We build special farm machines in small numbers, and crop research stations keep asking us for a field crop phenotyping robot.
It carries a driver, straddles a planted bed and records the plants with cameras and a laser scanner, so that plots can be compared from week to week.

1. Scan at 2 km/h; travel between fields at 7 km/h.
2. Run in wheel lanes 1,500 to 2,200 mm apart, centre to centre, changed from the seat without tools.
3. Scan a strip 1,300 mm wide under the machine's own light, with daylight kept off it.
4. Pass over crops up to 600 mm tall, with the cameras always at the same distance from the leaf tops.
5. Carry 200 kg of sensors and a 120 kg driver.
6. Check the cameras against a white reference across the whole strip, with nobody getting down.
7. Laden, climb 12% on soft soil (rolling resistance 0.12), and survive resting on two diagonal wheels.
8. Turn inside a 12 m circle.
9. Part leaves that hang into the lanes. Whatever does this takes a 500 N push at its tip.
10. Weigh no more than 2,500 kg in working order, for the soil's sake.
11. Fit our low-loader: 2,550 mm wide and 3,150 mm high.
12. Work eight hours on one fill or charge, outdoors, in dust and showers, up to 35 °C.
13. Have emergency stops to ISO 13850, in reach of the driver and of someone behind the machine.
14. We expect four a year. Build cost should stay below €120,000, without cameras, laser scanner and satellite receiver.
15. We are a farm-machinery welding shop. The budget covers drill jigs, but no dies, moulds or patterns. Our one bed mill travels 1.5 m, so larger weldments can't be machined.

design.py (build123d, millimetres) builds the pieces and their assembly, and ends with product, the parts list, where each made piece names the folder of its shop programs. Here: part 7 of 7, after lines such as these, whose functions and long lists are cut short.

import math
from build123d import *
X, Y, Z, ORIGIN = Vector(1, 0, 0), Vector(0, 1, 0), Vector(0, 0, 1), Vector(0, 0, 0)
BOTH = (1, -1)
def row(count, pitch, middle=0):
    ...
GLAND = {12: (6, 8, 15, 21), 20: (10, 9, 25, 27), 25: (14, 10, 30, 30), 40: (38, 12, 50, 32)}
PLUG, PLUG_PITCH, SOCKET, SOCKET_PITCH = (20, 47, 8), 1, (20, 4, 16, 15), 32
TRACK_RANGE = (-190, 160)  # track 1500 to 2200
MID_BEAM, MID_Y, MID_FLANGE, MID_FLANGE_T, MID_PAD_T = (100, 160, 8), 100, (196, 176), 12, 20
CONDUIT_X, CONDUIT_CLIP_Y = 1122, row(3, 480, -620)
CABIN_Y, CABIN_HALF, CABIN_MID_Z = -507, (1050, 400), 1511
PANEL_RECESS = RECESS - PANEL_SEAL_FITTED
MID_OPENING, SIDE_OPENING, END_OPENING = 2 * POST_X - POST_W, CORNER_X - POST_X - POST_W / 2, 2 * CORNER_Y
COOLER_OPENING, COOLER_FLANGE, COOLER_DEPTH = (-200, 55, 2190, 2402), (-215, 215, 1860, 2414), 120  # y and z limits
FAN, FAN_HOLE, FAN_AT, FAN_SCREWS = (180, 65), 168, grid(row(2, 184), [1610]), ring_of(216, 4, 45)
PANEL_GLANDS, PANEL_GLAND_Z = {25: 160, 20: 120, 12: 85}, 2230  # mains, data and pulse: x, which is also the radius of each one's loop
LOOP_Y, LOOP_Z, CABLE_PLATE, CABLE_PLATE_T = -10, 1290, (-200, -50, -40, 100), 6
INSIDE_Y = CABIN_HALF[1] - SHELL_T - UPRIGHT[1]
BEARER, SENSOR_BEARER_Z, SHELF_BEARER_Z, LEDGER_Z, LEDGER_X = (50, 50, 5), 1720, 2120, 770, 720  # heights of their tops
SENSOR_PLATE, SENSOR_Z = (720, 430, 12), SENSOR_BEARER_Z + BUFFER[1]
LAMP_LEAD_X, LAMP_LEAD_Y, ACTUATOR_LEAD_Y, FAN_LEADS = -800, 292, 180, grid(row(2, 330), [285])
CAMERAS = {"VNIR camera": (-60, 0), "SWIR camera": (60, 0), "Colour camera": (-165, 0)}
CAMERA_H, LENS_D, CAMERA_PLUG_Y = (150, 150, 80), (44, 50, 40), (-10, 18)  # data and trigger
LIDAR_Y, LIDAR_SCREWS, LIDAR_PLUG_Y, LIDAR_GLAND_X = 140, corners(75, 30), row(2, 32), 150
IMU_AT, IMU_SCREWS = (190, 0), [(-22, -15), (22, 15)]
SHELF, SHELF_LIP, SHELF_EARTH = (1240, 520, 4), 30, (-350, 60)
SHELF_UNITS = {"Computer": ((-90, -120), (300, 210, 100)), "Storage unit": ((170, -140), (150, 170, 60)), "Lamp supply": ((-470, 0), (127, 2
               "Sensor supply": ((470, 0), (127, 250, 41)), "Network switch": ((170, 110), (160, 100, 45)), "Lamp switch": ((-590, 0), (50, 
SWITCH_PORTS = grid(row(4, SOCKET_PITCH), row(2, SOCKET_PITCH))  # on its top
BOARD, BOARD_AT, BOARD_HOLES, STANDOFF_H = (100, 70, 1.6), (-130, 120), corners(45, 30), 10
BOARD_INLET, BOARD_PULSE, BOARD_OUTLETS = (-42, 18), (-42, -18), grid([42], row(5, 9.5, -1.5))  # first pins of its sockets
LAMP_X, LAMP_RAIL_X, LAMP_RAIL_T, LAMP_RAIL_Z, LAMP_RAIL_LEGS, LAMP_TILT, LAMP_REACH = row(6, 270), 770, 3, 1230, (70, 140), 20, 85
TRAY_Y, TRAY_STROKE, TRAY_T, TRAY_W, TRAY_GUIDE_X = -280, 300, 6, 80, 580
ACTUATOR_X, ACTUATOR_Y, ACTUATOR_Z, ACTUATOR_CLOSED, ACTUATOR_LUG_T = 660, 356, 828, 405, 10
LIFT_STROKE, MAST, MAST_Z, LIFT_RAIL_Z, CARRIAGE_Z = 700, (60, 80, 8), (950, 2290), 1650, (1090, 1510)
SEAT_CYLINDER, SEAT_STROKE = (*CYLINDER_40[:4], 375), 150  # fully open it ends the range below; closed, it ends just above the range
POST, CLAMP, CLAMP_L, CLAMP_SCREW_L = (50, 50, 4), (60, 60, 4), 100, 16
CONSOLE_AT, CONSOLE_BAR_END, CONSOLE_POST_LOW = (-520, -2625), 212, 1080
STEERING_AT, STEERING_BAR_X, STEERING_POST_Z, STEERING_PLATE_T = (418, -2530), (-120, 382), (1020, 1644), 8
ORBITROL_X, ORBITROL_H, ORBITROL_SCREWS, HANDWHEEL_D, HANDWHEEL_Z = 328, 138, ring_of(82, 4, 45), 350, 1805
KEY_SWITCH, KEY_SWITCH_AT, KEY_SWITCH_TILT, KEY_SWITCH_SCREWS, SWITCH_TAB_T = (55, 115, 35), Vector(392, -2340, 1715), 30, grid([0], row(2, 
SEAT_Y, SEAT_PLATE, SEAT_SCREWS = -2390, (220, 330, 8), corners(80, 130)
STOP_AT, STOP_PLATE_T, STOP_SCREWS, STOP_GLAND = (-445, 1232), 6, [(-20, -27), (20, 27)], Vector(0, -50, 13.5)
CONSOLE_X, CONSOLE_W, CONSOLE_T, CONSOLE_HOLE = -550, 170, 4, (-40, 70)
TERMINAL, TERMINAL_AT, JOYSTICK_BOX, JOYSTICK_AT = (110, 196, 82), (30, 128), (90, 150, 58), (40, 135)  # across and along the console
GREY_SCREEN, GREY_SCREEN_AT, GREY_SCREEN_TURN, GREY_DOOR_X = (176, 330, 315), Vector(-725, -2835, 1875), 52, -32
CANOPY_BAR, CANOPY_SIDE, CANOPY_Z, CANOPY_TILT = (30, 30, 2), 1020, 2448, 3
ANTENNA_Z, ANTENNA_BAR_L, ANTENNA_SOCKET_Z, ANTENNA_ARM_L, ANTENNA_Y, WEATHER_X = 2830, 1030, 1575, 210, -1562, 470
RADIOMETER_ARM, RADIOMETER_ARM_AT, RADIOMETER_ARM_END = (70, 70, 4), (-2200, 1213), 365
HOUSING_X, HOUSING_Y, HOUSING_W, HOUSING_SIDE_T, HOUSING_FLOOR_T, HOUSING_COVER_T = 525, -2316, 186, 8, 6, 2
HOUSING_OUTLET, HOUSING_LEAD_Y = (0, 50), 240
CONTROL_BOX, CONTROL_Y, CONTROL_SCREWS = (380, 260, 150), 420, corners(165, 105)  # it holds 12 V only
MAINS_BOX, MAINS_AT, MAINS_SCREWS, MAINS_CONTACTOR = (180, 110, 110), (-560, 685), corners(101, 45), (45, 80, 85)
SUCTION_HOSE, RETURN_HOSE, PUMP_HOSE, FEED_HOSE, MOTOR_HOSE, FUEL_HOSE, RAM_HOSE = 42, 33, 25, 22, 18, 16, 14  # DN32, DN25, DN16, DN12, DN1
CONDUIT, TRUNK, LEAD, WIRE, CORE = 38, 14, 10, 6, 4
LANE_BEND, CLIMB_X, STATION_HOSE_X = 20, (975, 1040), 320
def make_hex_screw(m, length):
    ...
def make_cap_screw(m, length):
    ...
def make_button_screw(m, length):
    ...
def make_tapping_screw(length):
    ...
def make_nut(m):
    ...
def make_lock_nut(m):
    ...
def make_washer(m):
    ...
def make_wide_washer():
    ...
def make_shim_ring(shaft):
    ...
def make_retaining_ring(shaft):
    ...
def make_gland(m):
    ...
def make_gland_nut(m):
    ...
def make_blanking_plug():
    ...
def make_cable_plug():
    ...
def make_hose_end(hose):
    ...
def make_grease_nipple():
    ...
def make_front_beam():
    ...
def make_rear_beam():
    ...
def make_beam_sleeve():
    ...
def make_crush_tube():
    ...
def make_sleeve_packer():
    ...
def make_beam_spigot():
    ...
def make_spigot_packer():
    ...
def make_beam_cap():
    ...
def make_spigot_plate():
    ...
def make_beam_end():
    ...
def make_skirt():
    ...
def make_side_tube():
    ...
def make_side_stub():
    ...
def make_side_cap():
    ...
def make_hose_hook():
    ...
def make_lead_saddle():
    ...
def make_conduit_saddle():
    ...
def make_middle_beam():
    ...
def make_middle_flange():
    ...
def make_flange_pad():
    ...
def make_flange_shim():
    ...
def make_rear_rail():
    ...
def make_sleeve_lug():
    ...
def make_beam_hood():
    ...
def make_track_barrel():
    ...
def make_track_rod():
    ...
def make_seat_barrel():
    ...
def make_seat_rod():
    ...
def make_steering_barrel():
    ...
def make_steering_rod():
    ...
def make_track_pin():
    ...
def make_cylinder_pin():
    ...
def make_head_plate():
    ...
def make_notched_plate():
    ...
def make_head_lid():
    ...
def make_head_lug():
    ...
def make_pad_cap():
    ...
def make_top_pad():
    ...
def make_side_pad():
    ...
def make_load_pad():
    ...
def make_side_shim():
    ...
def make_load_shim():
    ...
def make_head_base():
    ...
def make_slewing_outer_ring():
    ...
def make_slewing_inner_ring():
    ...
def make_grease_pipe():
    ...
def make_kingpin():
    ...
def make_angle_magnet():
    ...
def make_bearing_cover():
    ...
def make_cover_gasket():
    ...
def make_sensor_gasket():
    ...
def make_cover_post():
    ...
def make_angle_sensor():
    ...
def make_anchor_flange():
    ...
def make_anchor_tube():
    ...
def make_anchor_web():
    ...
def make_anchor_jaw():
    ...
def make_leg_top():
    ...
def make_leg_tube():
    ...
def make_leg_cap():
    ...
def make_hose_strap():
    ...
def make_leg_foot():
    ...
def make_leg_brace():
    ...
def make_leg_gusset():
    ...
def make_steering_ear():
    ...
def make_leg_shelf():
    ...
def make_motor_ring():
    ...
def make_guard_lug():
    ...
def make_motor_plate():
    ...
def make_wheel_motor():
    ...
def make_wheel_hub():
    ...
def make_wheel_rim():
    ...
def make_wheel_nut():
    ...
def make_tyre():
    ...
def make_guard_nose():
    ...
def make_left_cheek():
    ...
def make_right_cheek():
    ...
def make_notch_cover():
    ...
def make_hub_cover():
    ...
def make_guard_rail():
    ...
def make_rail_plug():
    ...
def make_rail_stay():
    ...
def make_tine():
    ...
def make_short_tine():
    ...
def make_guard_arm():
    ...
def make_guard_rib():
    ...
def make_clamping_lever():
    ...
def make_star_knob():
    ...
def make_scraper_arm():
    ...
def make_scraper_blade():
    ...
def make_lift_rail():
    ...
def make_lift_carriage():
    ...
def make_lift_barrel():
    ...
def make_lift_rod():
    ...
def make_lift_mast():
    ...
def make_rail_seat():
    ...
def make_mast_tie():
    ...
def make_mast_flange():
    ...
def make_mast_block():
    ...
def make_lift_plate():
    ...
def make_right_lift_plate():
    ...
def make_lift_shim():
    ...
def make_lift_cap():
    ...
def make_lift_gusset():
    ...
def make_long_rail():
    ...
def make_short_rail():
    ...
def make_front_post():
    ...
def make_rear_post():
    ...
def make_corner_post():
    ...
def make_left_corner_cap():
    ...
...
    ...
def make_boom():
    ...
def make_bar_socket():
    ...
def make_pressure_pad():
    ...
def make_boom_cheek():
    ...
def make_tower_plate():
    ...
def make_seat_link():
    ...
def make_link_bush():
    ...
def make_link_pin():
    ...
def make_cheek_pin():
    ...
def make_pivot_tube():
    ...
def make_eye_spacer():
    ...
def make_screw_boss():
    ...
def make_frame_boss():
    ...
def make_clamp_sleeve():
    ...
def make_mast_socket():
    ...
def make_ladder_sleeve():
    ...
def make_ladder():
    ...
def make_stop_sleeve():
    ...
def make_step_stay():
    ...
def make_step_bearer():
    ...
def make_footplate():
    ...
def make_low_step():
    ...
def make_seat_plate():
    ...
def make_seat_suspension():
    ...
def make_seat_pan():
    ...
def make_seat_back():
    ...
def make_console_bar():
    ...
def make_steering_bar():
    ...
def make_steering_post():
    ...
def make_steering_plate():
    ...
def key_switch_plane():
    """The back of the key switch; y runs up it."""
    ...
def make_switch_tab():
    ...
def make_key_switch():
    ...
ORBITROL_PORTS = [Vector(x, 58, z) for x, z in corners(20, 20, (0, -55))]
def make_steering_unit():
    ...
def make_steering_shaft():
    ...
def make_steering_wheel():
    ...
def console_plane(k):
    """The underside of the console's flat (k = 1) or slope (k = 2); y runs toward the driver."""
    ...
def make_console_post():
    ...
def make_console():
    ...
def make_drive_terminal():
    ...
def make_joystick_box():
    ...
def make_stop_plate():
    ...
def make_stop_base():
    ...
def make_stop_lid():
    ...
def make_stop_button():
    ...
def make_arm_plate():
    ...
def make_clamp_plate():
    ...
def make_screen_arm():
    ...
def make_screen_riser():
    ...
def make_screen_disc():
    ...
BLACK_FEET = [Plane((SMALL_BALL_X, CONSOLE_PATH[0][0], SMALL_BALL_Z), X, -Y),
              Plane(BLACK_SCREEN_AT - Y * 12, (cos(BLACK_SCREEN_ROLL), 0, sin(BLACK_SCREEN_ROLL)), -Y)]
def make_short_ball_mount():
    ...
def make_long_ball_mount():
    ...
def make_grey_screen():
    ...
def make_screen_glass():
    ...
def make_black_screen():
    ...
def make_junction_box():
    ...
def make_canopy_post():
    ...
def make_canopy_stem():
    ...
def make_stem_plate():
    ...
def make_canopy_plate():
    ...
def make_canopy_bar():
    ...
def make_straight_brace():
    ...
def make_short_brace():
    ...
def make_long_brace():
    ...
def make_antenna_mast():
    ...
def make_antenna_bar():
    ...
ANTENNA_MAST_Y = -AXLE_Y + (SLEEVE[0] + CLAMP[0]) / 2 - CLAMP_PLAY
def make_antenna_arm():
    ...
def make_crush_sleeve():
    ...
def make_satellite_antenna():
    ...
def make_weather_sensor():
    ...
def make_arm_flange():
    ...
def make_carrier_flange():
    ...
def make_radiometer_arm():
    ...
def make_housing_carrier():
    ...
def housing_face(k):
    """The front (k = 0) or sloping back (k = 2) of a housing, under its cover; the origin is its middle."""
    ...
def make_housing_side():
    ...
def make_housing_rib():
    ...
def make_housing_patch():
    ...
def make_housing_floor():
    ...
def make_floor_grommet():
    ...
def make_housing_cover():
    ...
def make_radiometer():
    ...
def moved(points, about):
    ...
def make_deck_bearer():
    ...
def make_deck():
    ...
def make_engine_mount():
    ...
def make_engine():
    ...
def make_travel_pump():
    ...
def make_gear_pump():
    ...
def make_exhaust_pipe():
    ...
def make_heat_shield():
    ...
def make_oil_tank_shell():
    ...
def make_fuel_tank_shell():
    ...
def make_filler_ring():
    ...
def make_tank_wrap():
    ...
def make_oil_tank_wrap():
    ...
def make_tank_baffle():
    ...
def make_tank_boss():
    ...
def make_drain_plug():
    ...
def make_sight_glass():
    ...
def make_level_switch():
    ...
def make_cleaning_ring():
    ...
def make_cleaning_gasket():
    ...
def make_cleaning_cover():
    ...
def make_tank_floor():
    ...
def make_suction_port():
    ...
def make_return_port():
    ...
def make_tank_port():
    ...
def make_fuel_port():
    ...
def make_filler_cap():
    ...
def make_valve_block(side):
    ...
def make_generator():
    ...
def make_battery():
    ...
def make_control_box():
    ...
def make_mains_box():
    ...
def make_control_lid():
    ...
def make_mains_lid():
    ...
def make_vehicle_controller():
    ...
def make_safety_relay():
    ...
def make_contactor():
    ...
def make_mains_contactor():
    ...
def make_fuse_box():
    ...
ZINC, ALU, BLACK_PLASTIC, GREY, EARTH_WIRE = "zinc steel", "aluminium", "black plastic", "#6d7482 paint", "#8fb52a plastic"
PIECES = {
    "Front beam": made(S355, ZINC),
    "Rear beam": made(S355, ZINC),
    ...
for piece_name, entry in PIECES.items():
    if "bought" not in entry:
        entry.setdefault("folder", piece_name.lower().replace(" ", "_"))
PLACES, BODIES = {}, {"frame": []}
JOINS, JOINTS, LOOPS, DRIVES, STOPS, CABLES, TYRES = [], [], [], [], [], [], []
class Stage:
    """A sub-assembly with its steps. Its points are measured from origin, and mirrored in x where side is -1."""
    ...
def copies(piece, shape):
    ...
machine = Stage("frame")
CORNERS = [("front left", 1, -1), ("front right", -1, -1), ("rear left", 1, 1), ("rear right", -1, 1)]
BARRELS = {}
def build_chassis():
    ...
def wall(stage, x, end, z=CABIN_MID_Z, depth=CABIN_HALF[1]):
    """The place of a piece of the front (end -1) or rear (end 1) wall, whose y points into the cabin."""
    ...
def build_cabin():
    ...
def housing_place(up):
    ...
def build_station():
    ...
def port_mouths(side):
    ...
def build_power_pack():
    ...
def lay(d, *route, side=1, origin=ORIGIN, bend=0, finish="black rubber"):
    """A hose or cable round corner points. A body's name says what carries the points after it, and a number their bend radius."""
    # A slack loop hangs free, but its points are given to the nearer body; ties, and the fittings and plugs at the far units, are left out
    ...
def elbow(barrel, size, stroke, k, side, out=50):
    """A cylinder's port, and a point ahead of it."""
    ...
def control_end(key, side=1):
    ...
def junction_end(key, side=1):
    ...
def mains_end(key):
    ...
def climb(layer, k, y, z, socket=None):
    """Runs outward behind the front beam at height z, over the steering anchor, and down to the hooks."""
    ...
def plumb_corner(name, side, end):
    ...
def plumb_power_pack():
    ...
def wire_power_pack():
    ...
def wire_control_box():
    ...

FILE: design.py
def under_the_beam(x, y, k, socket=None):
    """A loop that follows the station's lift, and from there outward at y."""
    return ["frame", (x, -1900, 1200), (x, -1620, 1440), (x, y, 1450), (480, y, 1505), *climb(2, k, y, 1505, socket)]


def wire_station():
    for k, port in enumerate(ORBITROL_PORTS):
        port, x, y = port + Vector(ORBITROL_X, STEERING_AT[1], STEERING_POST_Z[1]), STATION_HOSE_X + 27 - 18 * k, -1180 + 18 * k
        lay(RAM_HOSE, "station", port, port + Y * (port.Z - 1330), (x, -2130, 1330), *under_the_beam(x, y, 3 - k), bend=120)
    for k in range(2):
        port, ahead = elbow("seat", SEAT_CYLINDER, SEAT_STROKE, k, -1, 110)
        y = -1130 + 18 * k
        lay(RAM_HOSE, "seat barrel", port, ahead, *[(20, -1830, 2090)] * k, "frame", (130 - 20 * k, -1620, 2080 + 20 * k), (230 - 20 * k, -1330, 1850), (230 - 20 * k, y, 1745),
            (600, y, 1600), *climb(2, 1 - k, y, 1600), side=-1)
    plug = Plane(BARRELS["seat"]).from_local_coords(X * 220) + X * (SEAT_CYLINDER[0] / 2 + 5)  # its position sensor
    lay(WIRE, "seat barrel", plug, plug + X * 60, "frame", (110, -1680, 1830), (110, -1380, 1830), (130, -1200, 1700), (400, -1200, 1600), *climb(2, 4, -1200, 1600, 3))

    end = junction_end("trunk", -1)
    lay(TRUNK, "station", end, end + Y * 100, (200, -2200, 1290), (300, -2100, 1330), *under_the_beam(STATION_HOSE_X, -1160, 2, 0), side=-1, bend=80)
    along_post = [[(-500 - 13 * k, -2572, 1600), (-500 - 13 * k, -2560, 1350 - 20 * k), (-400, -2578, 1248 - 14 * k), (-150 - 14 * k, -2578, 1248 - 14 * k),
                   (-150 - 14 * k, -2578, 1120), (-150 - 14 * k, end.Y, end.Z), end] for k, end in enumerate(map(junction_end, range(4)))]
    lay(LEAD, "station", *[GREY_SCREEN_AT + Vector(20, 70, z) for z in (0, -70)], (-670, -2720, 1730), (-590, -2600, 1500), *along_post[3][1:], bend=50)
    lay(LEAD, "station", *[GREY_SCREEN_AT + Vector(45, 50, z) for z in (0, -90)], (-560, -2570, 1700), *along_post[2], bend=50)
    socket = BLACK_FEET[1].from_local_coords((108, -54, -5))
    lay(LEAD, "station", socket, socket - Y * 45, (-430, -2780, 1900), (-480, -2770, 1760), (-460, -2620, 1690), *along_post[0], bend=50)
    terminal, hole = console_plane(1), console_plane(2)
    lay(LEAD, "station", *[terminal.from_local_coords((x, 205, 45)) for x in (TERMINAL_AT[0] - TERMINAL[0] / 2, -70)],
        *[hole.from_local_coords((*CONSOLE_HOLE, z)) for z in (60, -70)], *along_post[1])
    lay(TRUNK, "station", *[hole.from_local_coords((x, 180, 25)) for x in (JOYSTICK_AT[0] + JOYSTICK_BOX[0] / 2, 135)], (-400, -2340, 1430), (-150, -2380, 1290),
        50, (-140, -2300, 1125), junction_end("joystick") + Y * 105, junction_end("joystick"), bend=80)
    gland = Vector(STOP_AT[0], CONSOLE_AT[1] - POST[1] / 2 - STOP_PLATE_T - STOP_GLAND.Z, STOP_AT[1] + STOP_GLAND.Y)
    end = junction_end("stop")
    lay(WIRE, "station", gland, gland - Z * 28, (-240, -2620, 1160), (-225, -2482, 1144), (20, -2482, 1144), (45, -2482, 1040), (25, -2475, 950), (end.X, end.Y, 950), end, bend=40)
    end = junction_end("seat")
    lay(WIRE, "station", (108, SEAT_Y + 60, 1380), (140, SEAT_Y + 60, 1380), (140, SEAT_Y + 60, end.Z), (end.X, SEAT_Y + 60, end.Z), end)  # seat switch
    key = [key_switch_plane().from_local_coords((0, -KEY_SWITCH[1] / 2 - out, KEY_SWITCH[2] / 2)) for out in (15, 45)]
    lay(LEAD, "station", *key, (400, -2340, 1420), (380, -2400, 1300), junction_end("key") + X * 100, junction_end("key"), bend=60)

    upper, lower = (Plane(housing_place(up) * housing_face(0).location) for up in BOTH)
    outlet, end = Plane(housing_place(1) * housing_face(2).location), control_end("conduit") - Y * 17
    lay(CONDUIT, "station", *[outlet.from_local_coords((*HOUSING_OUTLET, z)) for z in (4, 72)], (570, -1930, 1425), "frame", (515, -1710, 1740), (570, -1560, 1792), (600, -1295, 1792),
        (CONDUIT_X, -1275, 1709), (CONDUIT_X, MID_Y, 1709), (500, MID_Y, 1690), (end.X, MID_Y, end.Z), end)
    lay(WIRE, "station", *[upper.from_local_coords((0, 30, z)) for z in (-70, -120)], *[outlet.from_local_coords((*HOUSING_OUTLET, z)) for z in (-40, 4)])
    y = HOUSING_Y + HOUSING_LEAD_Y
    lay(WIRE, "station", *[upper.from_local_coords((0, -20, z)) for z in (-70, -110)], (HOUSING_X, y, 1270), (HOUSING_X, y, 2 * RADIOMETER_ARM_AT[1] - 1270),
        *[lower.from_local_coords((0, -20, z)) for z in (-110, -70)])

    top = ANTENNA_Z + CANOPY_BAR[1] / 2 + 16
    for k, start in enumerate([Vector(WEATHER_X - 17, ANTENNA_MAST_Y, top), Vector(0, ANTENNA_Y + 16, top), Vector(17 - WEATHER_X, ANTENNA_MAST_Y, top)]):  # tied down the back of the mast
        head, y = Vector(16 + WIRE * (2 - k), ANTENNA_MAST_Y + POST[1] / 2 + 4, top + 4), -1176 - 10 * k
        lay(WIRE, *[(-p.X, p.Y, p.Z) for p in (start, head)], (-head.X, head.Y, 1680), (-head.X, y, 1680), *climb(2, 3 + k, y, 1600, 3 + k), side=-1)

def wire_cabin():
    def inside(d, *route):
        lay(d, "cabin", *route, origin=Y * CABIN_Y)

    def face(piece, way, along=0):
        """A socket on the side of a unit on the shelf."""
        (x, y), size = SHELF_UNITS[piece]
        return Vector(x + way.X * size[0] / 2, y + way.Y * size[1] / 2, low) + Z.cross(way) * along

    low, board = SHELF_BEARER_Z + SHELF[2] + 16, Vector(*BOARD_AT, SHELF_BEARER_Z + SHELF[2] + STANDOFF_H + BOARD[2])
    pulse, inlet = (board + Vector(*p) for p in (BOARD_PULSE, BOARD_INLET))
    (at, size), mains, y = SHELF_UNITS["Network switch"], face("Sensor supply", Y, 35), LOOP_Y - CABIN_Y
    ports = [Vector(*p, SHELF_BEARER_Z + SHELF[2] + size[2] + PLUG[1]) for p in moved(SWITCH_PORTS, at)]
    power, data, tick = mains_end("out"), control_end("data"), control_end("pulse")
    in_cabin = [mains, mains + Y * 85], [ports[7], ports[7] + Z * 50, (PANEL_GLANDS[20], 180, ports[7].Z + 50)], [pulse, pulse + Z * 60]
    on_deck = ([(-PANEL_GLANDS[25], 130, power.Z), (-218, 250, power.Z), (-218, power.Y, power.Z), (MAINS_AT[0] + MAINS_CONTACTOR[1] / 2 - 12, power.Y, power.Z)],
               [(-PANEL_GLANDS[20], 100, data.Z), data - Y * 100, (data.X, CONTROL_Y - 71, data.Z)], [(-PANEL_GLANDS[12], 100, tick.Z), tick - Y * 40, tick])
    for (m, x), start, end in zip(PANEL_GLANDS.items(), in_cabin, on_deck):  # loops that roll with the lift, gripped at both ends
        inside(GLAND[m][0], *start, (x, 245, PANEL_GLAND_Z), (x, y, PANEL_GLAND_Z), "frame", x, (x, y, LOOP_Z - x), (-x, y, LOOP_Z - x),
               0, (-x, y, end[0][2]), *[Vector(p) - Y * CABIN_Y for p in end])
    a = face("Lamp supply", X, SHELF_EARTH[1]) - Z * 4
    lay(WIRE, "cabin", a, (SHELF_EARTH[0] - 3, a.Y, a.Z), origin=Y * CABIN_Y, finish=EARTH_WIRE)  # earth terminal to cabin
    a, b = face("Lamp supply", -Y), face("Sensor supply", -Y)
    inside(LEAD, a, (a.X, -243, low), (b.X, -243, low), b)
    for piece, along, x in (("Storage unit", 60, 330), ("Network switch", -40, 330)):
        a, b = face("Sensor supply", -X, along), face(piece, X)
        inside(WIRE, a, (x, a.Y, low), (x, b.Y, low), b)
    inside(WIRE, face("Sensor supply", -X, 35), face("Computer", X, 85))
    a = face("Sensor supply", -X, -90)
    inside(WIRE, a, (370, a.Y, low), (350, 190, 2165), (inlet.X, 190, 2165), inlet + Z * 30, inlet)
    for a, b, out in ((ports[6], face("Storage unit", Y, -48) + Z * 16, Y), (ports[4], face("Computer", X, 95) + Z * 50, X)):
        inside(WIRE, a, a + Z * 25, a + Vector(0, -60, 25), b + out * 40, b)

    top = SENSOR_Z + SENSOR_PLATE[2]
    for trigger, (on_camera, on_lidar, on_imu) in enumerate(zip(CAMERA_PLUG_Y, LIDAR_PLUG_Y, row(2, 16, IMU_AT[0]))):  # each sensor has a data lead and a trigger lead
        plugs = [[(x, y + on_camera, top + high + out) for out in (56, 80)] for (x, y), high in zip(CAMERAS.values(), CAMERA_H)]
        y = LIDAR_Y + on_lidar
        plugs += [[(on_imu, 21, top + 14), (on_imu, 60, top + 14), (on_imu, 95, 1950 - 40 * trigger)],
                  [(110, y, SENSOR_Z - 50), (LIDAR_GLAND_X, y, SENSOR_Z - 50), (LIDAR_GLAND_X, y, 1950 - 40 * trigger)]]
        for k, (plug, outlet) in enumerate(zip(plugs, BOARD_OUTLETS)):
            if trigger:
                b = board + Vector(outlet)
                inside(WIRE, *plug, (-40, b.Y - 42, 2085), (-40, b.Y - 42, b.Z + 45), b + Z * 45, b)
            else:
                b, y, z = ports[(5, 3, 2, 0, 1)[k]], (75, 84, 66, 93, 102)[k], ports[0].Z + 65 - 10 * k
                inside(WIRE, *plug, (10 * k, y, 2070), (10 * k, y, z), (b.X, b.Y, z), b)

    a, b = face("Computer", -X, 80) + Z * 14, face("Lamp switch", -Y) + Z * 14
    inside(WIRE, a, (b.X, a.Y, a.Z), b)
    for end in BOTH:
        lamps = Plane(wall(Stage("cabin"), 0, end, 0, INSIDE_Y) * lamp_plane().location).from_local_coords(-Z * 15)
        a, y = face("Lamp switch", -X, -100 * end), end * LAMP_LEAD_Y
        inside(LEAD, face("Lamp supply", -X, -60 * end), face("Lamp switch", X, 60 * end))
        inside(LEAD, a, (LAMP_LEAD_X, a.Y, low), (LAMP_LEAD_X, y, 1900), (LAMP_LEAD_X, y, lamps.Z), (LAMP_X[0] - 65, y, lamps.Z))
        for x0, x1 in zip(LAMP_X, LAMP_X[1:]):
            inside(LEAD, lamps + X * (x0 + 65), lamps + X * (x1 - 65))
    a = face("Sensor supply", X, 70)
    inside(WIRE, a, (ACTUATOR_X, a.Y, low), (ACTUATOR_X, ACTUATOR_LEAD_Y, 1900), (ACTUATOR_X, ACTUATOR_LEAD_Y, ACTUATOR_Z + 38), (ACTUATOR_X, ACTUATOR_Y - 112, ACTUATOR_Z + 38))
    a = face("Sensor supply", X, -60)
    inside(LEAD, a, (660, a.Y, low), (800, a.Y, 2250), (CABIN_HALF[0] - PANEL_RECESS - COOLER_DEPTH, a.Y, 2250))
    for k, (x, y) in enumerate(FAN_LEADS):
        a, z, run = face("Sensor supply", Y, -40 + 20 * k), FAN_AT[k][1] + 75, y + 12 * (1 - k)
        inside(WIRE, a, (a.X, 200, low), (a.X, run, 2180), (x + 80, run, 2180), (x, y, 2180), (x, y, z), (x, CABIN_HALF[1] - PANEL_RECESS - FAN[1], z))


def lay_cables():
    for corner in CORNERS:
        plumb_corner(*corner)
    plumb_power_pack()
    wire_power_pack()
    wire_control_box()
    wire_station()
    wire_cabin()


build_chassis()
build_cabin()
build_power_pack()
build_station()
lay_cables()


if __name__ == "__main__":
    assembly = Compound(children=[
        *copies("Middle beam", make_middle_beam()),  # Middle beam
        *copies("Middle flange", make_middle_flange()),  # Middle flange
        *copies("Rear rail", make_rear_rail()),  # Rear rail
        *copies("Beam sleeve", make_beam_sleeve()),  # Beam sleeve
        *copies("Crush tube", make_crush_tube()),  # Crush tube
        *copies("Sleeve packer", make_sleeve_packer()),  # Sleeve packer
        *copies("Sleeve lug", make_sleeve_lug()),  # Sleeve lug
        *copies("Deck bearer", make_deck_bearer()),  # Deck bearer
        *copies("Lift mast", make_lift_mast()),  # Lift mast
        *copies("Rail seat", make_rail_seat()),  # Rail seat
        *copies("Mast tie", make_mast_tie()),  # Mast tie
        *copies("Mast flange", make_mast_flange()),  # Mast flange
        *copies("Mast block", make_mast_block()),  # Mast block
        *copies("Cable plate", make_cable_plate()),  # Cable plate
        *copies("Lift jaw", make_anchor_jaw()),  # Lift jaw
        *copies("Rear beam", make_rear_beam()),  # Rear beam
        *copies("Beam cap", make_beam_cap()),  # Beam cap
        *copies("Spigot plate", make_spigot_plate()),  # Spigot plate
        *copies("Beam spigot", make_beam_spigot()),  # Beam spigot
        *copies("Skirt", make_skirt()),  # Skirt
        *copies("Beam end", make_beam_end()),  # Beam end
        *copies("Spigot packer", make_spigot_packer()),  # Spigot packer
        *copies("Side tube", make_side_tube()),  # Side tube
        *copies("Side stub", make_side_stub()),  # Side stub
        *copies("Side cap", make_side_cap()),  # Side cap
        *copies("Flange pad", make_flange_pad()),  # Flange pad
        *copies("Flange shim", make_flange_shim()),  # Flange shim
        *copies("Hose hook", make_hose_hook()),  # Hose hook
        *copies("Tower plate", make_tower_plate()),  # Tower plate
        *copies("Pivot tube", make_pivot_tube()),  # Pivot tube
        *copies("Eye spacer", make_eye_spacer()),  # Eye spacer
        *copies("Mast socket", make_mast_socket()),  # Mast socket
        *copies("Frame boss", make_frame_boss()),  # Frame boss
        *copies("Front beam", make_front_beam()),  # Front beam
        *copies("Conduit saddle", make_conduit_saddle()),  # Conduit saddle
        *copies("Leg top", make_leg_top()),  # Leg top
        *copies("Kingpin", make_kingpin()),  # Kingpin
        *copies("Leg tube", make_leg_tube()),  # Leg tube
        *copies("Leg gusset", make_leg_gusset()),  # Leg gusset
        *copies("Steering ear", make_steering_ear()),  # Steering ear
        *copies("Leg shelf", make_leg_shelf()),  # Leg shelf
        *copies("Leg cap", make_leg_cap()),  # Leg cap
        *copies("Leg foot", make_leg_foot()),  # Leg foot
        *copies("Leg brace", make_leg_brace()),  # Leg brace
        *copies("Motor ring", make_motor_ring()),  # Motor ring
        *copies("Guard lug", make_guard_lug()),  # Guard lug
        *copies("Motor plate", make_motor_plate()),  # Motor plate
        *copies("Angle magnet", make_angle_magnet()),  # Angle magnet
        *copies("Head base", make_head_base()),  # Head base
        *copies("Slewing outer ring", make_slewing_outer_ring()),  # Slewing outer ring
        *copies("Slewing inner ring", make_slewing_inner_ring()),  # Slewing inner ring
        *copies("Grease pipe", make_grease_pipe()),  # Grease pipe
        *copies("Load shim", make_load_shim()),  # Load shim
        *copies("Load pad", make_load_pad()),  # Load pad
        *copies("Bearing cover", make_bearing_cover()),  # Bearing cover
        *copies("Cover gasket", make_cover_gasket()),  # Cover gasket
        *copies("Sensor gasket", make_sensor_gasket()),  # Sensor gasket
        *copies("Cover post", make_cover_post()),  # Cover post
        *copies("Angle sensor", make_angle_sensor()),  # Angle sensor
        *copies("Hose strap", make_hose_strap()),  # Hose strap
        *copies("Wheel motor", make_wheel_motor()),  # Wheel motor
        *copies("Wheel hub", make_wheel_hub()),  # Wheel hub
        *copies("Wheel rim", make_wheel_rim()),  # Wheel rim
        *copies("Tyre", make_tyre()),  # Tyre
        *copies("Wheel nut", make_wheel_nut()),  # Wheel nut
        *copies("Scraper arm", make_scraper_arm()),  # Scraper arm
        *copies("Scraper blade", make_scraper_blade()),  # Scraper blade
        *copies("Guard arm", make_guard_arm()),  # Guard arm
        *copies("Guard rib", make_guard_rib()),  # Guard rib
        *copies("Guard nose", make_guard_nose()),  # Guard nose
        *copies("Left cheek", make_left_cheek()),  # Left cheek
        *copies("Right cheek", make_right_cheek()),  # Right cheek
        *copies("Notch cover", make_notch_cover()),  # Notch cover
        *copies("Hub cover", make_hub_cover()),  # Hub cover
        *copies("Rail stay", make_rail_stay()),  # Rail stay
        *copies("Guard rail", make_guard_rail()),  # Guard rail
        *copies("Tine", make_tine()),  # Tine
        *copies("Short tine", make_short_tine()),  # Short tine
        *copies("Rail plug", make_rail_plug()),  # Rail plug
        *copies("Clamping lever", make_clamping_lever()),  # Clamping lever
        *copies("Star knob", make_star_knob()),  # Star knob
        *copies("Head lid", make_head_lid()),  # Head lid
        *copies("Head lug", make_head_lug()),  # Head lug
        *copies("Head plate", make_head_plate()),  # Head plate
        *copies("Notched plate", make_notched_plate()),  # Notched plate
        *copies("Pad cap", make_pad_cap()),  # Pad cap
        *copies("Top pad", make_top_pad()),  # Top pad
        *copies("Side shim", make_side_shim()),  # Side shim
        *copies("Side pad", make_side_pad()),  # Side pad
        *copies("Anchor flange", make_anchor_flange()),  # Anchor flange
        *copies("Anchor tube", make_anchor_tube()),  # Anchor tube
        *copies("Anchor web", make_anchor_web()),  # Anchor web
        *copies("Anchor jaw", make_anchor_jaw()),  # Anchor jaw
        *copies("Lead saddle", make_lead_saddle()),  # Lead saddle
        *copies("Steering barrel", make_steering_barrel()),  # Steering barrel
        *copies("Steering rod", make_steering_rod()),  # Steering rod
        *copies("Cylinder pin", make_cylinder_pin()),  # Cylinder pin
        *copies("Grease nipple", make_grease_nipple()),  # Grease nipple
        *copies("Track barrel", make_track_barrel()),  # Track barrel
        *copies("Track rod", make_track_rod()),  # Track rod
        *copies("Track pin", make_track_pin()),  # Track pin
        *copies("Beam hood", make_beam_hood()),  # Beam hood
        *copies("Lift rail", make_lift_rail()),  # Lift rail
        *copies("Lift plate", make_lift_plate()),  # Lift plate
        *copies("Right lift plate", make_right_lift_plate()),  # Right lift plate
        *copies("Lift shim", make_lift_shim()),  # Lift shim
        *copies("Lift cap", make_lift_cap()),  # Lift cap
        *copies("Lift gusset", make_lift_gusset()),  # Lift gusset
        *copies("Lift carriage", make_lift_carriage()),  # Lift carriage
        *copies("Lift barrel", make_lift_barrel()),  # Lift barrel
        *copies("Lift rod", make_lift_rod()),  # Lift rod
        *copies("Ledger", make_ledger()),  # Ledger
        *copies("Rear upright", make_rear_upright()),  # Rear upright
        *copies("Cabin bearer", make_cabin_bearer()),  # Cabin bearer
        *copies("Front upright", make_front_upright()),  # Front upright
        *copies("Guide bearer", make_guide_bearer()),  # Guide bearer
        *copies("Ledger lug", make_ledger_lug()),  # Ledger lug
        *copies("Bulkhead", make_bulkhead()),  # Bulkhead
        *copies("Sensor seal", make_sensor_seal()),  # Sensor seal
        *copies("Side seal", make_panel_seal(SIDE_OPENING)),  # Side seal
        *copies("Middle seal", make_panel_seal(MID_OPENING)),  # Middle seal
        *copies("End seal", make_panel_seal(END_OPENING)),  # End seal
        *copies("Corner sealant", make_corner_sealant()),  # Corner sealant
        *copies("Seal stop", make_seal_stop()),  # Seal stop
        *copies("Rear post", make_rear_post()),  # Rear post
        *copies("Long rail", make_long_rail()),  # Long rail
        *copies("Front post", make_front_post()),  # Front post
        *copies("Corner post", make_corner_post()),  # Corner post
        *copies("Tie tube", make_tie_tube()),  # Tie tube
        *copies("Tie plate", make_tie_plate()),  # Tie plate
        *copies("Short rail", make_short_rail()),  # Short rail
        *copies("Left corner cap", make_left_corner_cap()),  # Left corner cap
        *copies("Right corner cap", make_right_corner_cap()),  # Right corner cap
        *copies("Tray rail", make_tray_rail()),  # Tray rail
        *copies("Tray carriage", make_tray_carriage()),  # Tray carriage
        *copies("Reference tray", make_reference_tray()),  # Reference tray
        *copies("Tray lug", make_tray_lug()),  # Tray lug
        *copies("Reference strip", make_reference_strip()),  # Reference strip
        *copies("Actuator housing", make_actuator_housing()),  # Actuator housing
        *copies("Actuator rod", make_actuator_rod()),  # Actuator rod
        *copies("Shoulder screw", make_shoulder_screw()),  # Shoulder screw
        *copies("Dust cover", make_dust_cover()),  # Dust cover
        *copies("Lamp rail", make_lamp_rail()),  # Lamp rail
        *copies("Halogen lamp", make_halogen_lamp()),  # Halogen lamp
        *copies("Rubber buffer", make_rubber_buffer()),  # Rubber buffer
        *copies("Sensor plate", make_sensor_plate()),  # Sensor plate
        *copies("Camera bracket", make_camera_bracket()),  # Camera bracket
        *copies("VNIR camera", make_vnir_camera()),  # VNIR camera
        *copies("SWIR camera", make_swir_camera()),  # SWIR camera
        *copies("Colour camera", make_colour_camera()),  # Colour camera
        *copies("Inertial unit", make_inertial_unit()),  # Inertial unit
        *copies("LiDAR", make_lidar()),  # LiDAR
        *copies("Electronics shelf", make_electronics_shelf()),  # Electronics shelf
        *copies("Computer", make_computer()),  # Computer
        *copies("Storage unit", make_storage_unit()),  # Storage unit
        *copies("Lamp supply", make_lamp_supply()),  # Lamp supply
        *copies("Lamp switch", make_lamp_switch()),  # Lamp switch
        *copies("Sensor supply", make_sensor_supply()),  # Sensor supply
        *copies("Network switch", make_network_switch()),  # Network switch
        *copies("Standoff", make_standoff()),  # Standoff
        *copies("Timing board", make_timing_board()),  # Timing board
        *copies("Dark skirt", make_dark_skirt()),  # Dark skirt
        *copies("Rim frame", make_rim_frame()),  # Rim frame
        *copies("Roof", make_roof()),  # Roof
        *copies("Panel screw", make_tapping_screw(13)),  # Panel screw
        *copies("Wall screw", make_tapping_screw(16)),  # Wall screw
        *copies("Lipped shield", make_lipped_shield()),  # Lipped shield
        *copies("Sun shield", make_sun_shield()),  # Sun shield
        *copies("Roof knob", make_roof_knob()),  # Roof knob
        *copies("Stand bar", make_stand_bar()),  # Stand bar
        *copies("Stand cheek", make_stand_cheek()),  # Stand cheek
        *copies("Stand foot", make_stand_foot()),  # Stand foot
        *copies("Green panel", make_green_panel()),  # Green panel
        *copies("Fan panel", make_fan_panel()),  # Fan panel
        *copies("Fan hood", make_fan_hood()),  # Fan hood
        *copies("Hood lid", make_hood_lid()),  # Hood lid
        *copies("Filter fan", make_filter_fan()),  # Filter fan
        *copies("Cable gland M12", make_gland(12)),  # Cable gland M12
        *copies("Cable gland M20", make_gland(20)),  # Cable gland M20
        *copies("Cable gland M25", make_gland(25)),  # Cable gland M25
        *copies("Conduit gland", make_gland(40)),  # Conduit gland
        *copies("Blanking plug", make_blanking_plug()),  # Blanking plug
        *copies("Cable plug", make_cable_plug()),  # Cable plug
        *copies("Network plug", make_cable_plug()),  # Network plug
        *copies("Gland nut M12", make_gland_nut(12)),  # Gland nut M12
        *copies("Gland nut M20", make_gland_nut(20)),  # Gland nut M20
        *copies("Gland nut M25", make_gland_nut(25)),  # Gland nut M25
        *copies("Gland nut M40", make_gland_nut(40)),  # Gland nut M40
        *copies("Middle panel", make_middle_panel()),  # Middle panel
        *copies("Cooler panel", make_cooler_panel()),  # Cooler panel
        *copies("Cooler", make_cooler()),  # Cooler
        *copies("End panel", make_end_panel()),  # End panel
        *copies("Deck", make_deck()),  # Deck
        *copies("Engine mount", make_engine_mount()),  # Engine mount
        *copies("Generator", make_generator()),  # Generator
        *copies("Battery", make_battery()),  # Battery
        *copies("Valve block", make_valve_block(1)),  # Valve block
        *copies("Right valve block", make_valve_block(-1)),  # Right valve block
        *copies("Hose end DN6", make_hose_end(RAM_HOSE)),  # Hose end DN6
        *copies("Hose end DN10", make_hose_end(MOTOR_HOSE)),  # Hose end DN10
        *copies("Hose end DN12", make_hose_end(FEED_HOSE)),  # Hose end DN12
        *copies("Hose end DN16", make_hose_end(PUMP_HOSE)),  # Hose end DN16
        *copies("Hose end DN25", make_hose_end(RETURN_HOSE)),  # Hose end DN25
        *copies("Heat shield", make_heat_shield()),  # Heat shield
        *copies("Tank floor", make_tank_floor()),  # Tank floor
        *copies("Tank wrap", make_tank_wrap()),  # Tank wrap
        *copies("Oil tank wrap", make_oil_tank_wrap()),  # Oil tank wrap
        *copies("Tank baffle", make_tank_baffle()),  # Tank baffle
        *copies("Tank boss", make_tank_boss()),  # Tank boss
        *copies("Cleaning ring", make_cleaning_ring()),  # Cleaning ring
        *copies("Cleaning gasket", make_cleaning_gasket()),  # Cleaning gasket
        *copies("Cleaning cover", make_cleaning_cover()),  # Cleaning cover
        *copies("Drain plug", make_drain_plug()),  # Drain plug
        *copies("Sight glass", make_sight_glass()),  # Sight glass
        *copies("Level switch", make_level_switch()),  # Level switch
        *copies("Oil tank shell", make_oil_tank_shell()),  # Oil tank shell
        *copies("Suction port", make_suction_port()),  # Suction port
        *copies("Return port", make_return_port()),  # Return port
        *copies("Tank port", make_tank_port()),  # Tank port
        *copies("Filler ring", make_filler_ring()),  # Filler ring
        *copies("Filler cap", make_filler_cap()),  # Filler cap
        *copies("Fuel tank shell", make_fuel_tank_shell()),  # Fuel tank shell
        *copies("Fuel port", make_fuel_port()),  # Fuel port
        *copies("Engine", make_engine()),  # Engine
        *copies("Exhaust pipe", make_exhaust_pipe()),  # Exhaust pipe
        *copies("Travel pump", make_travel_pump()),  # Travel pump
        *copies("Gear pump", make_gear_pump()),  # Gear pump
        *copies("Control box", make_control_box()),  # Control box
        *copies("Vehicle controller", make_vehicle_controller()),  # Vehicle controller
        *copies("Safety relay", make_safety_relay()),  # Safety relay
        *copies("Contactor", make_contactor()),  # Contactor
        *copies("Mains contactor", make_mains_contactor()),  # Mains contactor
        *copies("Fuse box", make_fuse_box()),  # Fuse box
        *copies("Control lid", make_control_lid()),  # Control lid
        *copies("Mains box", make_mains_box()),  # Mains box
        *copies("Mains lid", make_mains_lid()),  # Mains lid
        *copies("Stop base", make_stop_base()),  # Stop base
        *copies("Stop lid", make_stop_lid()),  # Stop lid
        *copies("Stop button", make_stop_button()),  # Stop button
        *copies("Boom", make_boom()),  # Boom
        *copies("Bar socket", make_bar_socket()),  # Bar socket
        *copies("Pressure pad", make_pressure_pad()),  # Pressure pad
        *copies("Ladder", make_ladder()),  # Ladder
        *copies("Stop sleeve", make_stop_sleeve()),  # Stop sleeve
        *copies("Carrier flange", make_carrier_flange()),  # Carrier flange
        *copies("Seat plate", make_seat_plate()),  # Seat plate
        *copies("Canopy post", make_canopy_post()),  # Canopy post
        *copies("Boom cheek", make_boom_cheek()),  # Boom cheek
        *copies("Ladder sleeve", make_ladder_sleeve()),  # Ladder sleeve
        *copies("Screw boss", make_screw_boss()),  # Screw boss
        *copies("Step bearer", make_step_bearer()),  # Step bearer
        *copies("Footplate", make_footplate()),  # Footplate
        *copies("Step stay", make_step_stay()),  # Step stay
        *copies("Low step", make_low_step()),  # Low step
        *copies("Radiometer arm", make_radiometer_arm()),  # Radiometer arm
        *copies("Arm flange", make_arm_flange()),  # Arm flange
        *copies("Housing carrier", make_housing_carrier()),  # Housing carrier
        *copies("Housing floor", make_housing_floor()),  # Housing floor
        *copies("Housing side", make_housing_side()),  # Housing side
        *copies("Housing rib", make_housing_rib()),  # Housing rib
        *copies("Housing patch", make_housing_patch()),  # Housing patch
        *copies("Floor grommet", make_floor_grommet()),  # Floor grommet
        *copies("Housing cover", make_housing_cover()),  # Housing cover
        *copies("Radiometer", make_radiometer()),  # Radiometer
        *copies("Daylight reference", make_radiometer()),  # Daylight reference
        *copies("Seat suspension", make_seat_suspension()),  # Seat suspension
        *copies("Seat pan", make_seat_pan()),  # Seat pan
        *copies("Seat back", make_seat_back()),  # Seat back
        *copies("Junction box", make_junction_box()),  # Junction box
        *copies("Steering bar", make_steering_bar()),  # Steering bar
        *copies("Clamp sleeve", make_clamp_sleeve()),  # Clamp sleeve
        *copies("Steering post", make_steering_post()),  # Steering post
        *copies("Steering plate", make_steering_plate()),  # Steering plate
        *copies("Switch tab", make_switch_tab()),  # Switch tab
        *copies("Key switch", make_key_switch()),  # Key switch
        *copies("Steering unit", make_steering_unit()),  # Steering unit
        *copies("Steering shaft", make_steering_shaft()),  # Steering shaft
        *copies("Steering wheel", make_steering_wheel()),  # Steering wheel
        *copies("Console bar", make_console_bar()),  # Console bar
        *copies("Stop plate", make_stop_plate()),  # Stop plate
        *copies("Console post", make_console_post()),  # Console post
        *copies("Console", make_console()),  # Console
        *copies("Screen arm", make_screen_arm()),  # Screen arm
        *copies("Arm plate", make_arm_plate()),  # Arm plate
        *copies("Clamp plate", make_clamp_plate()),  # Clamp plate
        *copies("Screen riser", make_screen_riser()),  # Screen riser
        *copies("Screen disc", make_screen_disc()),  # Screen disc
        *copies("Black screen", make_black_screen()),  # Black screen
        *copies("Long ball mount", make_long_ball_mount()),  # Long ball mount
        *copies("Short ball mount", make_short_ball_mount()),  # Short ball mount
        *copies("Grey screen", make_grey_screen()),  # Grey screen
        *copies("Screen glass", make_screen_glass()),  # Screen glass
        *copies("Drive terminal", make_drive_terminal()),  # Drive terminal
        *copies("Joystick box", make_joystick_box()),  # Joystick box
        *copies("Canopy stem", make_canopy_stem()),  # Canopy stem
        *copies("Stem plate", make_stem_plate()),  # Stem plate
        *copies("Canopy bar", make_canopy_bar()),  # Canopy bar
        *copies("Canopy plate", make_canopy_plate()),  # Canopy plate
        *copies("Straight brace", make_straight_brace()),  # Straight brace
        *copies("Short brace", make_short_brace()),  # Short brace
        *copies("Long brace", make_long_brace()),  # Long brace
        *copies("Seat link", make_seat_link()),  # Seat link
        *copies("Link bush", make_link_bush()),  # Link bush
        *copies("Link pin", make_link_pin()),  # Link pin
        *copies("Seat barrel", make_seat_barrel()),  # Seat barrel
        *copies("Seat rod", make_seat_rod()),  # Seat rod
        *copies("Cheek pin", make_cheek_pin()),  # Cheek pin
        *copies("Antenna mast", make_antenna_mast()),  # Antenna mast
        *copies("Antenna arm", make_antenna_arm()),  # Antenna arm
        *copies("Crush sleeve", make_crush_sleeve()),  # Crush sleeve
        *copies("Antenna bar", make_antenna_bar()),  # Antenna bar
        *copies("Satellite antenna", make_satellite_antenna()),  # Satellite antenna
        *copies("Weather sensor", make_weather_sensor()),  # Weather sensor
        *copies("Button screw M4x10", make_button_screw(4, 10)),  # Button screw M4x10
        *copies("Button screw M5x10", make_button_screw(5, 10)),  # Button screw M5x10
        *copies("Button screw M6x12", make_button_screw(6, 12)),  # Button screw M6x12
        *copies("Button screw M6x25", make_button_screw(6, 25)),  # Button screw M6x25
        *copies("Button screw M8x16", make_button_screw(8, 16)),  # Button screw M8x16
        *copies("Button screw M10x16", make_button_screw(10, 16)),  # Button screw M10x16
        *copies("Cap screw M3x6", make_cap_screw(3, 6)),  # Cap screw M3x6
        *copies("Cap screw M4x8", make_cap_screw(4, 8)),  # Cap screw M4x8
        *copies("Cap screw M4x10", make_cap_screw(4, 10)),  # Cap screw M4x10
        *copies("Cap screw M4x16", make_cap_screw(4, 16)),  # Cap screw M4x16
        *copies("Cap screw M5x8", make_cap_screw(5, 8)),  # Cap screw M5x8
        *copies("Cap screw M5x12", make_cap_screw(5, 12)),  # Cap screw M5x12
        *copies("Cap screw M6x12", make_cap_screw(6, 12)),  # Cap screw M6x12
        *copies("Cap screw M6x16", make_cap_screw(6, 16)),  # Cap screw M6x16
        *copies("Cap screw M6x20", make_cap_screw(6, 20)),  # Cap screw M6x20
        *copies("Cap screw M6x65", make_cap_screw(6, 65)),  # Cap screw M6x65
        *copies("Cap screw M8x16", make_cap_screw(8, 16)),  # Cap screw M8x16
        *copies("Cap screw M8x20", make_cap_screw(8, 20)),  # Cap screw M8x20
        *copies("Cap screw M8x25", make_cap_screw(8, 25)),  # Cap screw M8x25
        *copies("Cap screw M8x65", make_cap_screw(8, 65)),  # Cap screw M8x65
        *copies("Cap screw M10x20", make_cap_screw(10, 20)),  # Cap screw M10x20
        *copies("Cap screw M10x30", make_cap_screw(10, 30)),  # Cap screw M10x30
        *copies("Cap screw M10x40", make_cap_screw(10, 40)),  # Cap screw M10x40
        *copies("Cap screw M12x35", make_cap_screw(12, 35)),  # Cap screw M12x35
        *copies("Cap screw M16x40", make_cap_screw(16, 40)),  # Cap screw M16x40
        *copies("Hex screw M6x20", make_hex_screw(6, 20)),  # Hex screw M6x20
        *copies("Hex screw M8x12", make_hex_screw(8, 12)),  # Hex screw M8x12
        *copies("Hex screw M8x16", make_hex_screw(8, 16)),  # Hex screw M8x16
        *copies("Hex screw M8x20", make_hex_screw(8, 20)),  # Hex screw M8x20
        *copies("Hex screw M8x40", make_hex_screw(8, 40)),  # Hex screw M8x40
        *copies("Hex screw M8x50", make_hex_screw(8, 50)),  # Hex screw M8x50
        *copies("Hex screw M8x80", make_hex_screw(8, 80)),  # Hex screw M8x80
        *copies("Hex screw M10x16", make_hex_screw(10, 16)),  # Hex screw M10x16
        *copies("Hex screw M10x20", make_hex_screw(10, 20)),  # Hex screw M10x20
        *copies("Hex screw M10x30", make_hex_screw(10, 30)),  # Hex screw M10x30
        *copies("Hex screw M12x20", make_hex_screw(12, 20)),  # Hex screw M12x20
        *copies("Hex screw M12x30", make_hex_screw(12, 30)),  # Hex screw M12x30
        *copies("Hex screw M16x35", make_hex_screw(16, 35)),  # Hex screw M16x35
        *copies("Hex screw M16x55", make_hex_screw(16, 55)),  # Hex screw M16x55
        *copies("Hex screw M16x230", make_hex_screw(16, 230)),  # Hex screw M16x230
        *copies("Nut M10", make_nut(10)),  # Nut M10
        *copies("Lock nut M6", make_lock_nut(6)),  # Lock nut M6
        *copies("Lock nut M8", make_lock_nut(8)),  # Lock nut M8
        *copies("Lock nut M12", make_lock_nut(12)),  # Lock nut M12
        *copies("Lock nut M16", make_lock_nut(16)),  # Lock nut M16
        *copies("Washer M8", make_washer(8)),  # Washer M8
        *copies("Washer M10", make_washer(10)),  # Washer M10
        *copies("Washer M16", make_washer(16)),  # Washer M16
        *copies("Wide washer", make_wide_washer()),  # Wide washer
        *copies("Retaining ring 20", make_retaining_ring(20)),  # Retaining ring 20
        *copies("Retaining ring 25", make_retaining_ring(25)),  # Retaining ring 25
        *copies("Shim ring 20", make_shim_ring(20)),  # Shim ring 20
        *copies("Shim ring 25", make_shim_ring(25)),  # Shim ring 25
    ])

    TRACKS, STEERING = ([f"{name} {axis}" for name, _, _ in CORNERS] for axis in ("track", "steering"))
    product = {
        "name": "PhenoKey FieldExplorer field phenotyping robot",
        "yearly": 4,
        "pieces": PIECES,
        "bodies": BODIES,
        "joins": JOINS,
        "joints": JOINTS,
        "loops": LOOPS,
        "stops": STOPS,
        "drives": DRIVES,
        "rolls": {"along": [0, -1, 0], "wheels": TYRES},
        "tools": [{"on": "Sensor plate-1", "at": [0, CABIN_Y, SENSOR_Z], "payload_kg": 200}],

        "carries": [{"on": ["Seat pan-1"], "newtons": 1200}, {"on": ["Sensor plate-1"], "newtons": 2000},
                    {"on": ["Footplate-1"], "newtons": 1200}, {"on": ["Low step-1"], "newtons": 1200}],
        # Supply rails
        #   Oil: travel pump, closed circuit, to 96 l/min and to 180 bar, held to 17 of the engine's 26 kW; gear pump, 24 l/min for the cylinders and 33 l/min for the generator.
        #   The tank's 68 l feed gear pump and charge pump on one side of its baffle; the case drain and, through cooler and filter, the return come in on the other.
        #   12 V: battery 74 Ah and alternator 60 A, fuse 40 A, 2 x 6 mm2 to the fuse box; 22 A in use. Branch fuses: 25 A for the valve outputs, 10 A for the
        #   station's 1.5 mm2, 5 A each for controller, engine and stop chain, and 2 A for each 0.5 mm2 lead to a corner's sensors, a lift, the mast or the radiometers.
        #   230 V: hydraulic generator 5 kVA, breaker 16 A, 3 x 2.5 mm2 through the contactor in the insulated mains box to the cabin's two supplies; 12 A in use.
        #   Deck, cabin and the control box's lid each have an earth lead on a stud of its own; the box's stud goes through the deck, and battery minus is bonded to the deck.
        #   48 V: lamp supply 42 A; two banks of six lamps of 150 W, 19 A each on 2 x 4 mm2. The computer works the lamp switch, which ramps up one bank after the other.
        #   24 V: sensor supply 31 A; computer, storage, switch, timing board, actuator, cooler and the two fans, each on its own lead; 23 A in use.
        #   Each 48 V and 24 V lead begins with an in-line fuse (25 A; 15 A or 2 A), drawn as part of the lead
        # Drives
        #   Wheel motors: flow dividers in the valve blocks, two DN10 hoses each. The third line of each leg is the hose that lifts the
        #   spring-applied brake, from the brake valve, sleeved with the speed pickup's lead to a counter input of the vehicle controller
        #   Track, steering, lift and seat cylinders: one valve section each, two DN6 hoses. The track sections open only while the speed pickups count.
        #   Front steering: the priority valve feeds the steering unit first. Its two lines go to the piston sides of the two front cylinders, whose rod sides are
        #   joined as an oil tie rod: 4.1 turns from lock to lock either way, also without current. The front sections trim the legs to one turning centre,
        #   the inner leg's end of stroke stops the hand wheel, and the rear legs follow by their angle sensors.
        #   Coils: 2.5 A outputs of the vehicle controller, one loom a block.
        #   White reference actuator: 1.3 A, built-in driver; the computer's CAN line reaches it by the sensor supply's terminals.
        # Sensors and controls
        #   Angle sensors, the position sensors of track, lift and seat cylinders, level switch, antenna and weather sensors: each on its own lead to the control box.
        #   Terminal, joystick, screens and key switch: CAN and 12 V by the station's junction box. Radiometers: in the conduit to the control box.
        #   Cameras, LiDAR and inertial unit: Ethernet and 24 V from five ports of the switch; computer, storage and the uplink take the other three.
        #   The satellite receiver's pulse goes by the control box to the timing board, and from there by five leads to the sensors' trigger inputs.
        # Stop: three buttons in series on both channels of the safety relay. It drops the two contactors that feed all coils in series, the mains contactor
        #   and the engine's fuel solenoid: the diesel and its pumps stop, the brakes close, the lock valves hold the cylinders, and lamps and actuator go dead.
        #   A welded contact shows at its mirror contact and bars the next start. The seat switch, on the delayed input, drops only the coils.
        "cables": CABLES,
        "order": machine.steps,
        "show": [
            {"move": {"reference slide": TRAY_STROKE}, "seconds": 0.7},
            {"light": True, "seconds": 0.3},
            {"move": {"reference slide": 0, "roll": 1200}, "seconds": 1.6, "steady": True},
            {"move": {"roll": 2000, "cabin lift": LIFT_STROKE, "seat lift": 22, **dict.fromkeys(TRACKS, TRACK_RANGE[1])}, "seconds": 1.6},
            {"move": {"steering wheel": 270, **dict(zip(STEERING, (35, 20, -30, -17)))}, "seconds": 1},
            {"move": {"steering wheel": 0, "cabin lift": 0, "seat lift": 0, "roll": 2600, **dict.fromkeys(TRACKS + STEERING, 0)}, "seconds": 1.6},
        ],
        # The flows are those through the two tanks; the rest of each circuit runs in hoses and bought units
        "spec": {"grams": 2500000,
                 "flows": [{"of": medium, "bar": 0, "in": list(port_mouths(side)[1] - Y * 5), "out": list(port_mouths(side)[0] - Y * 5), "bore": bore}
                           for side, medium, bore in ((1, "oil", 16), (-1, "diesel", 6))]},
    }
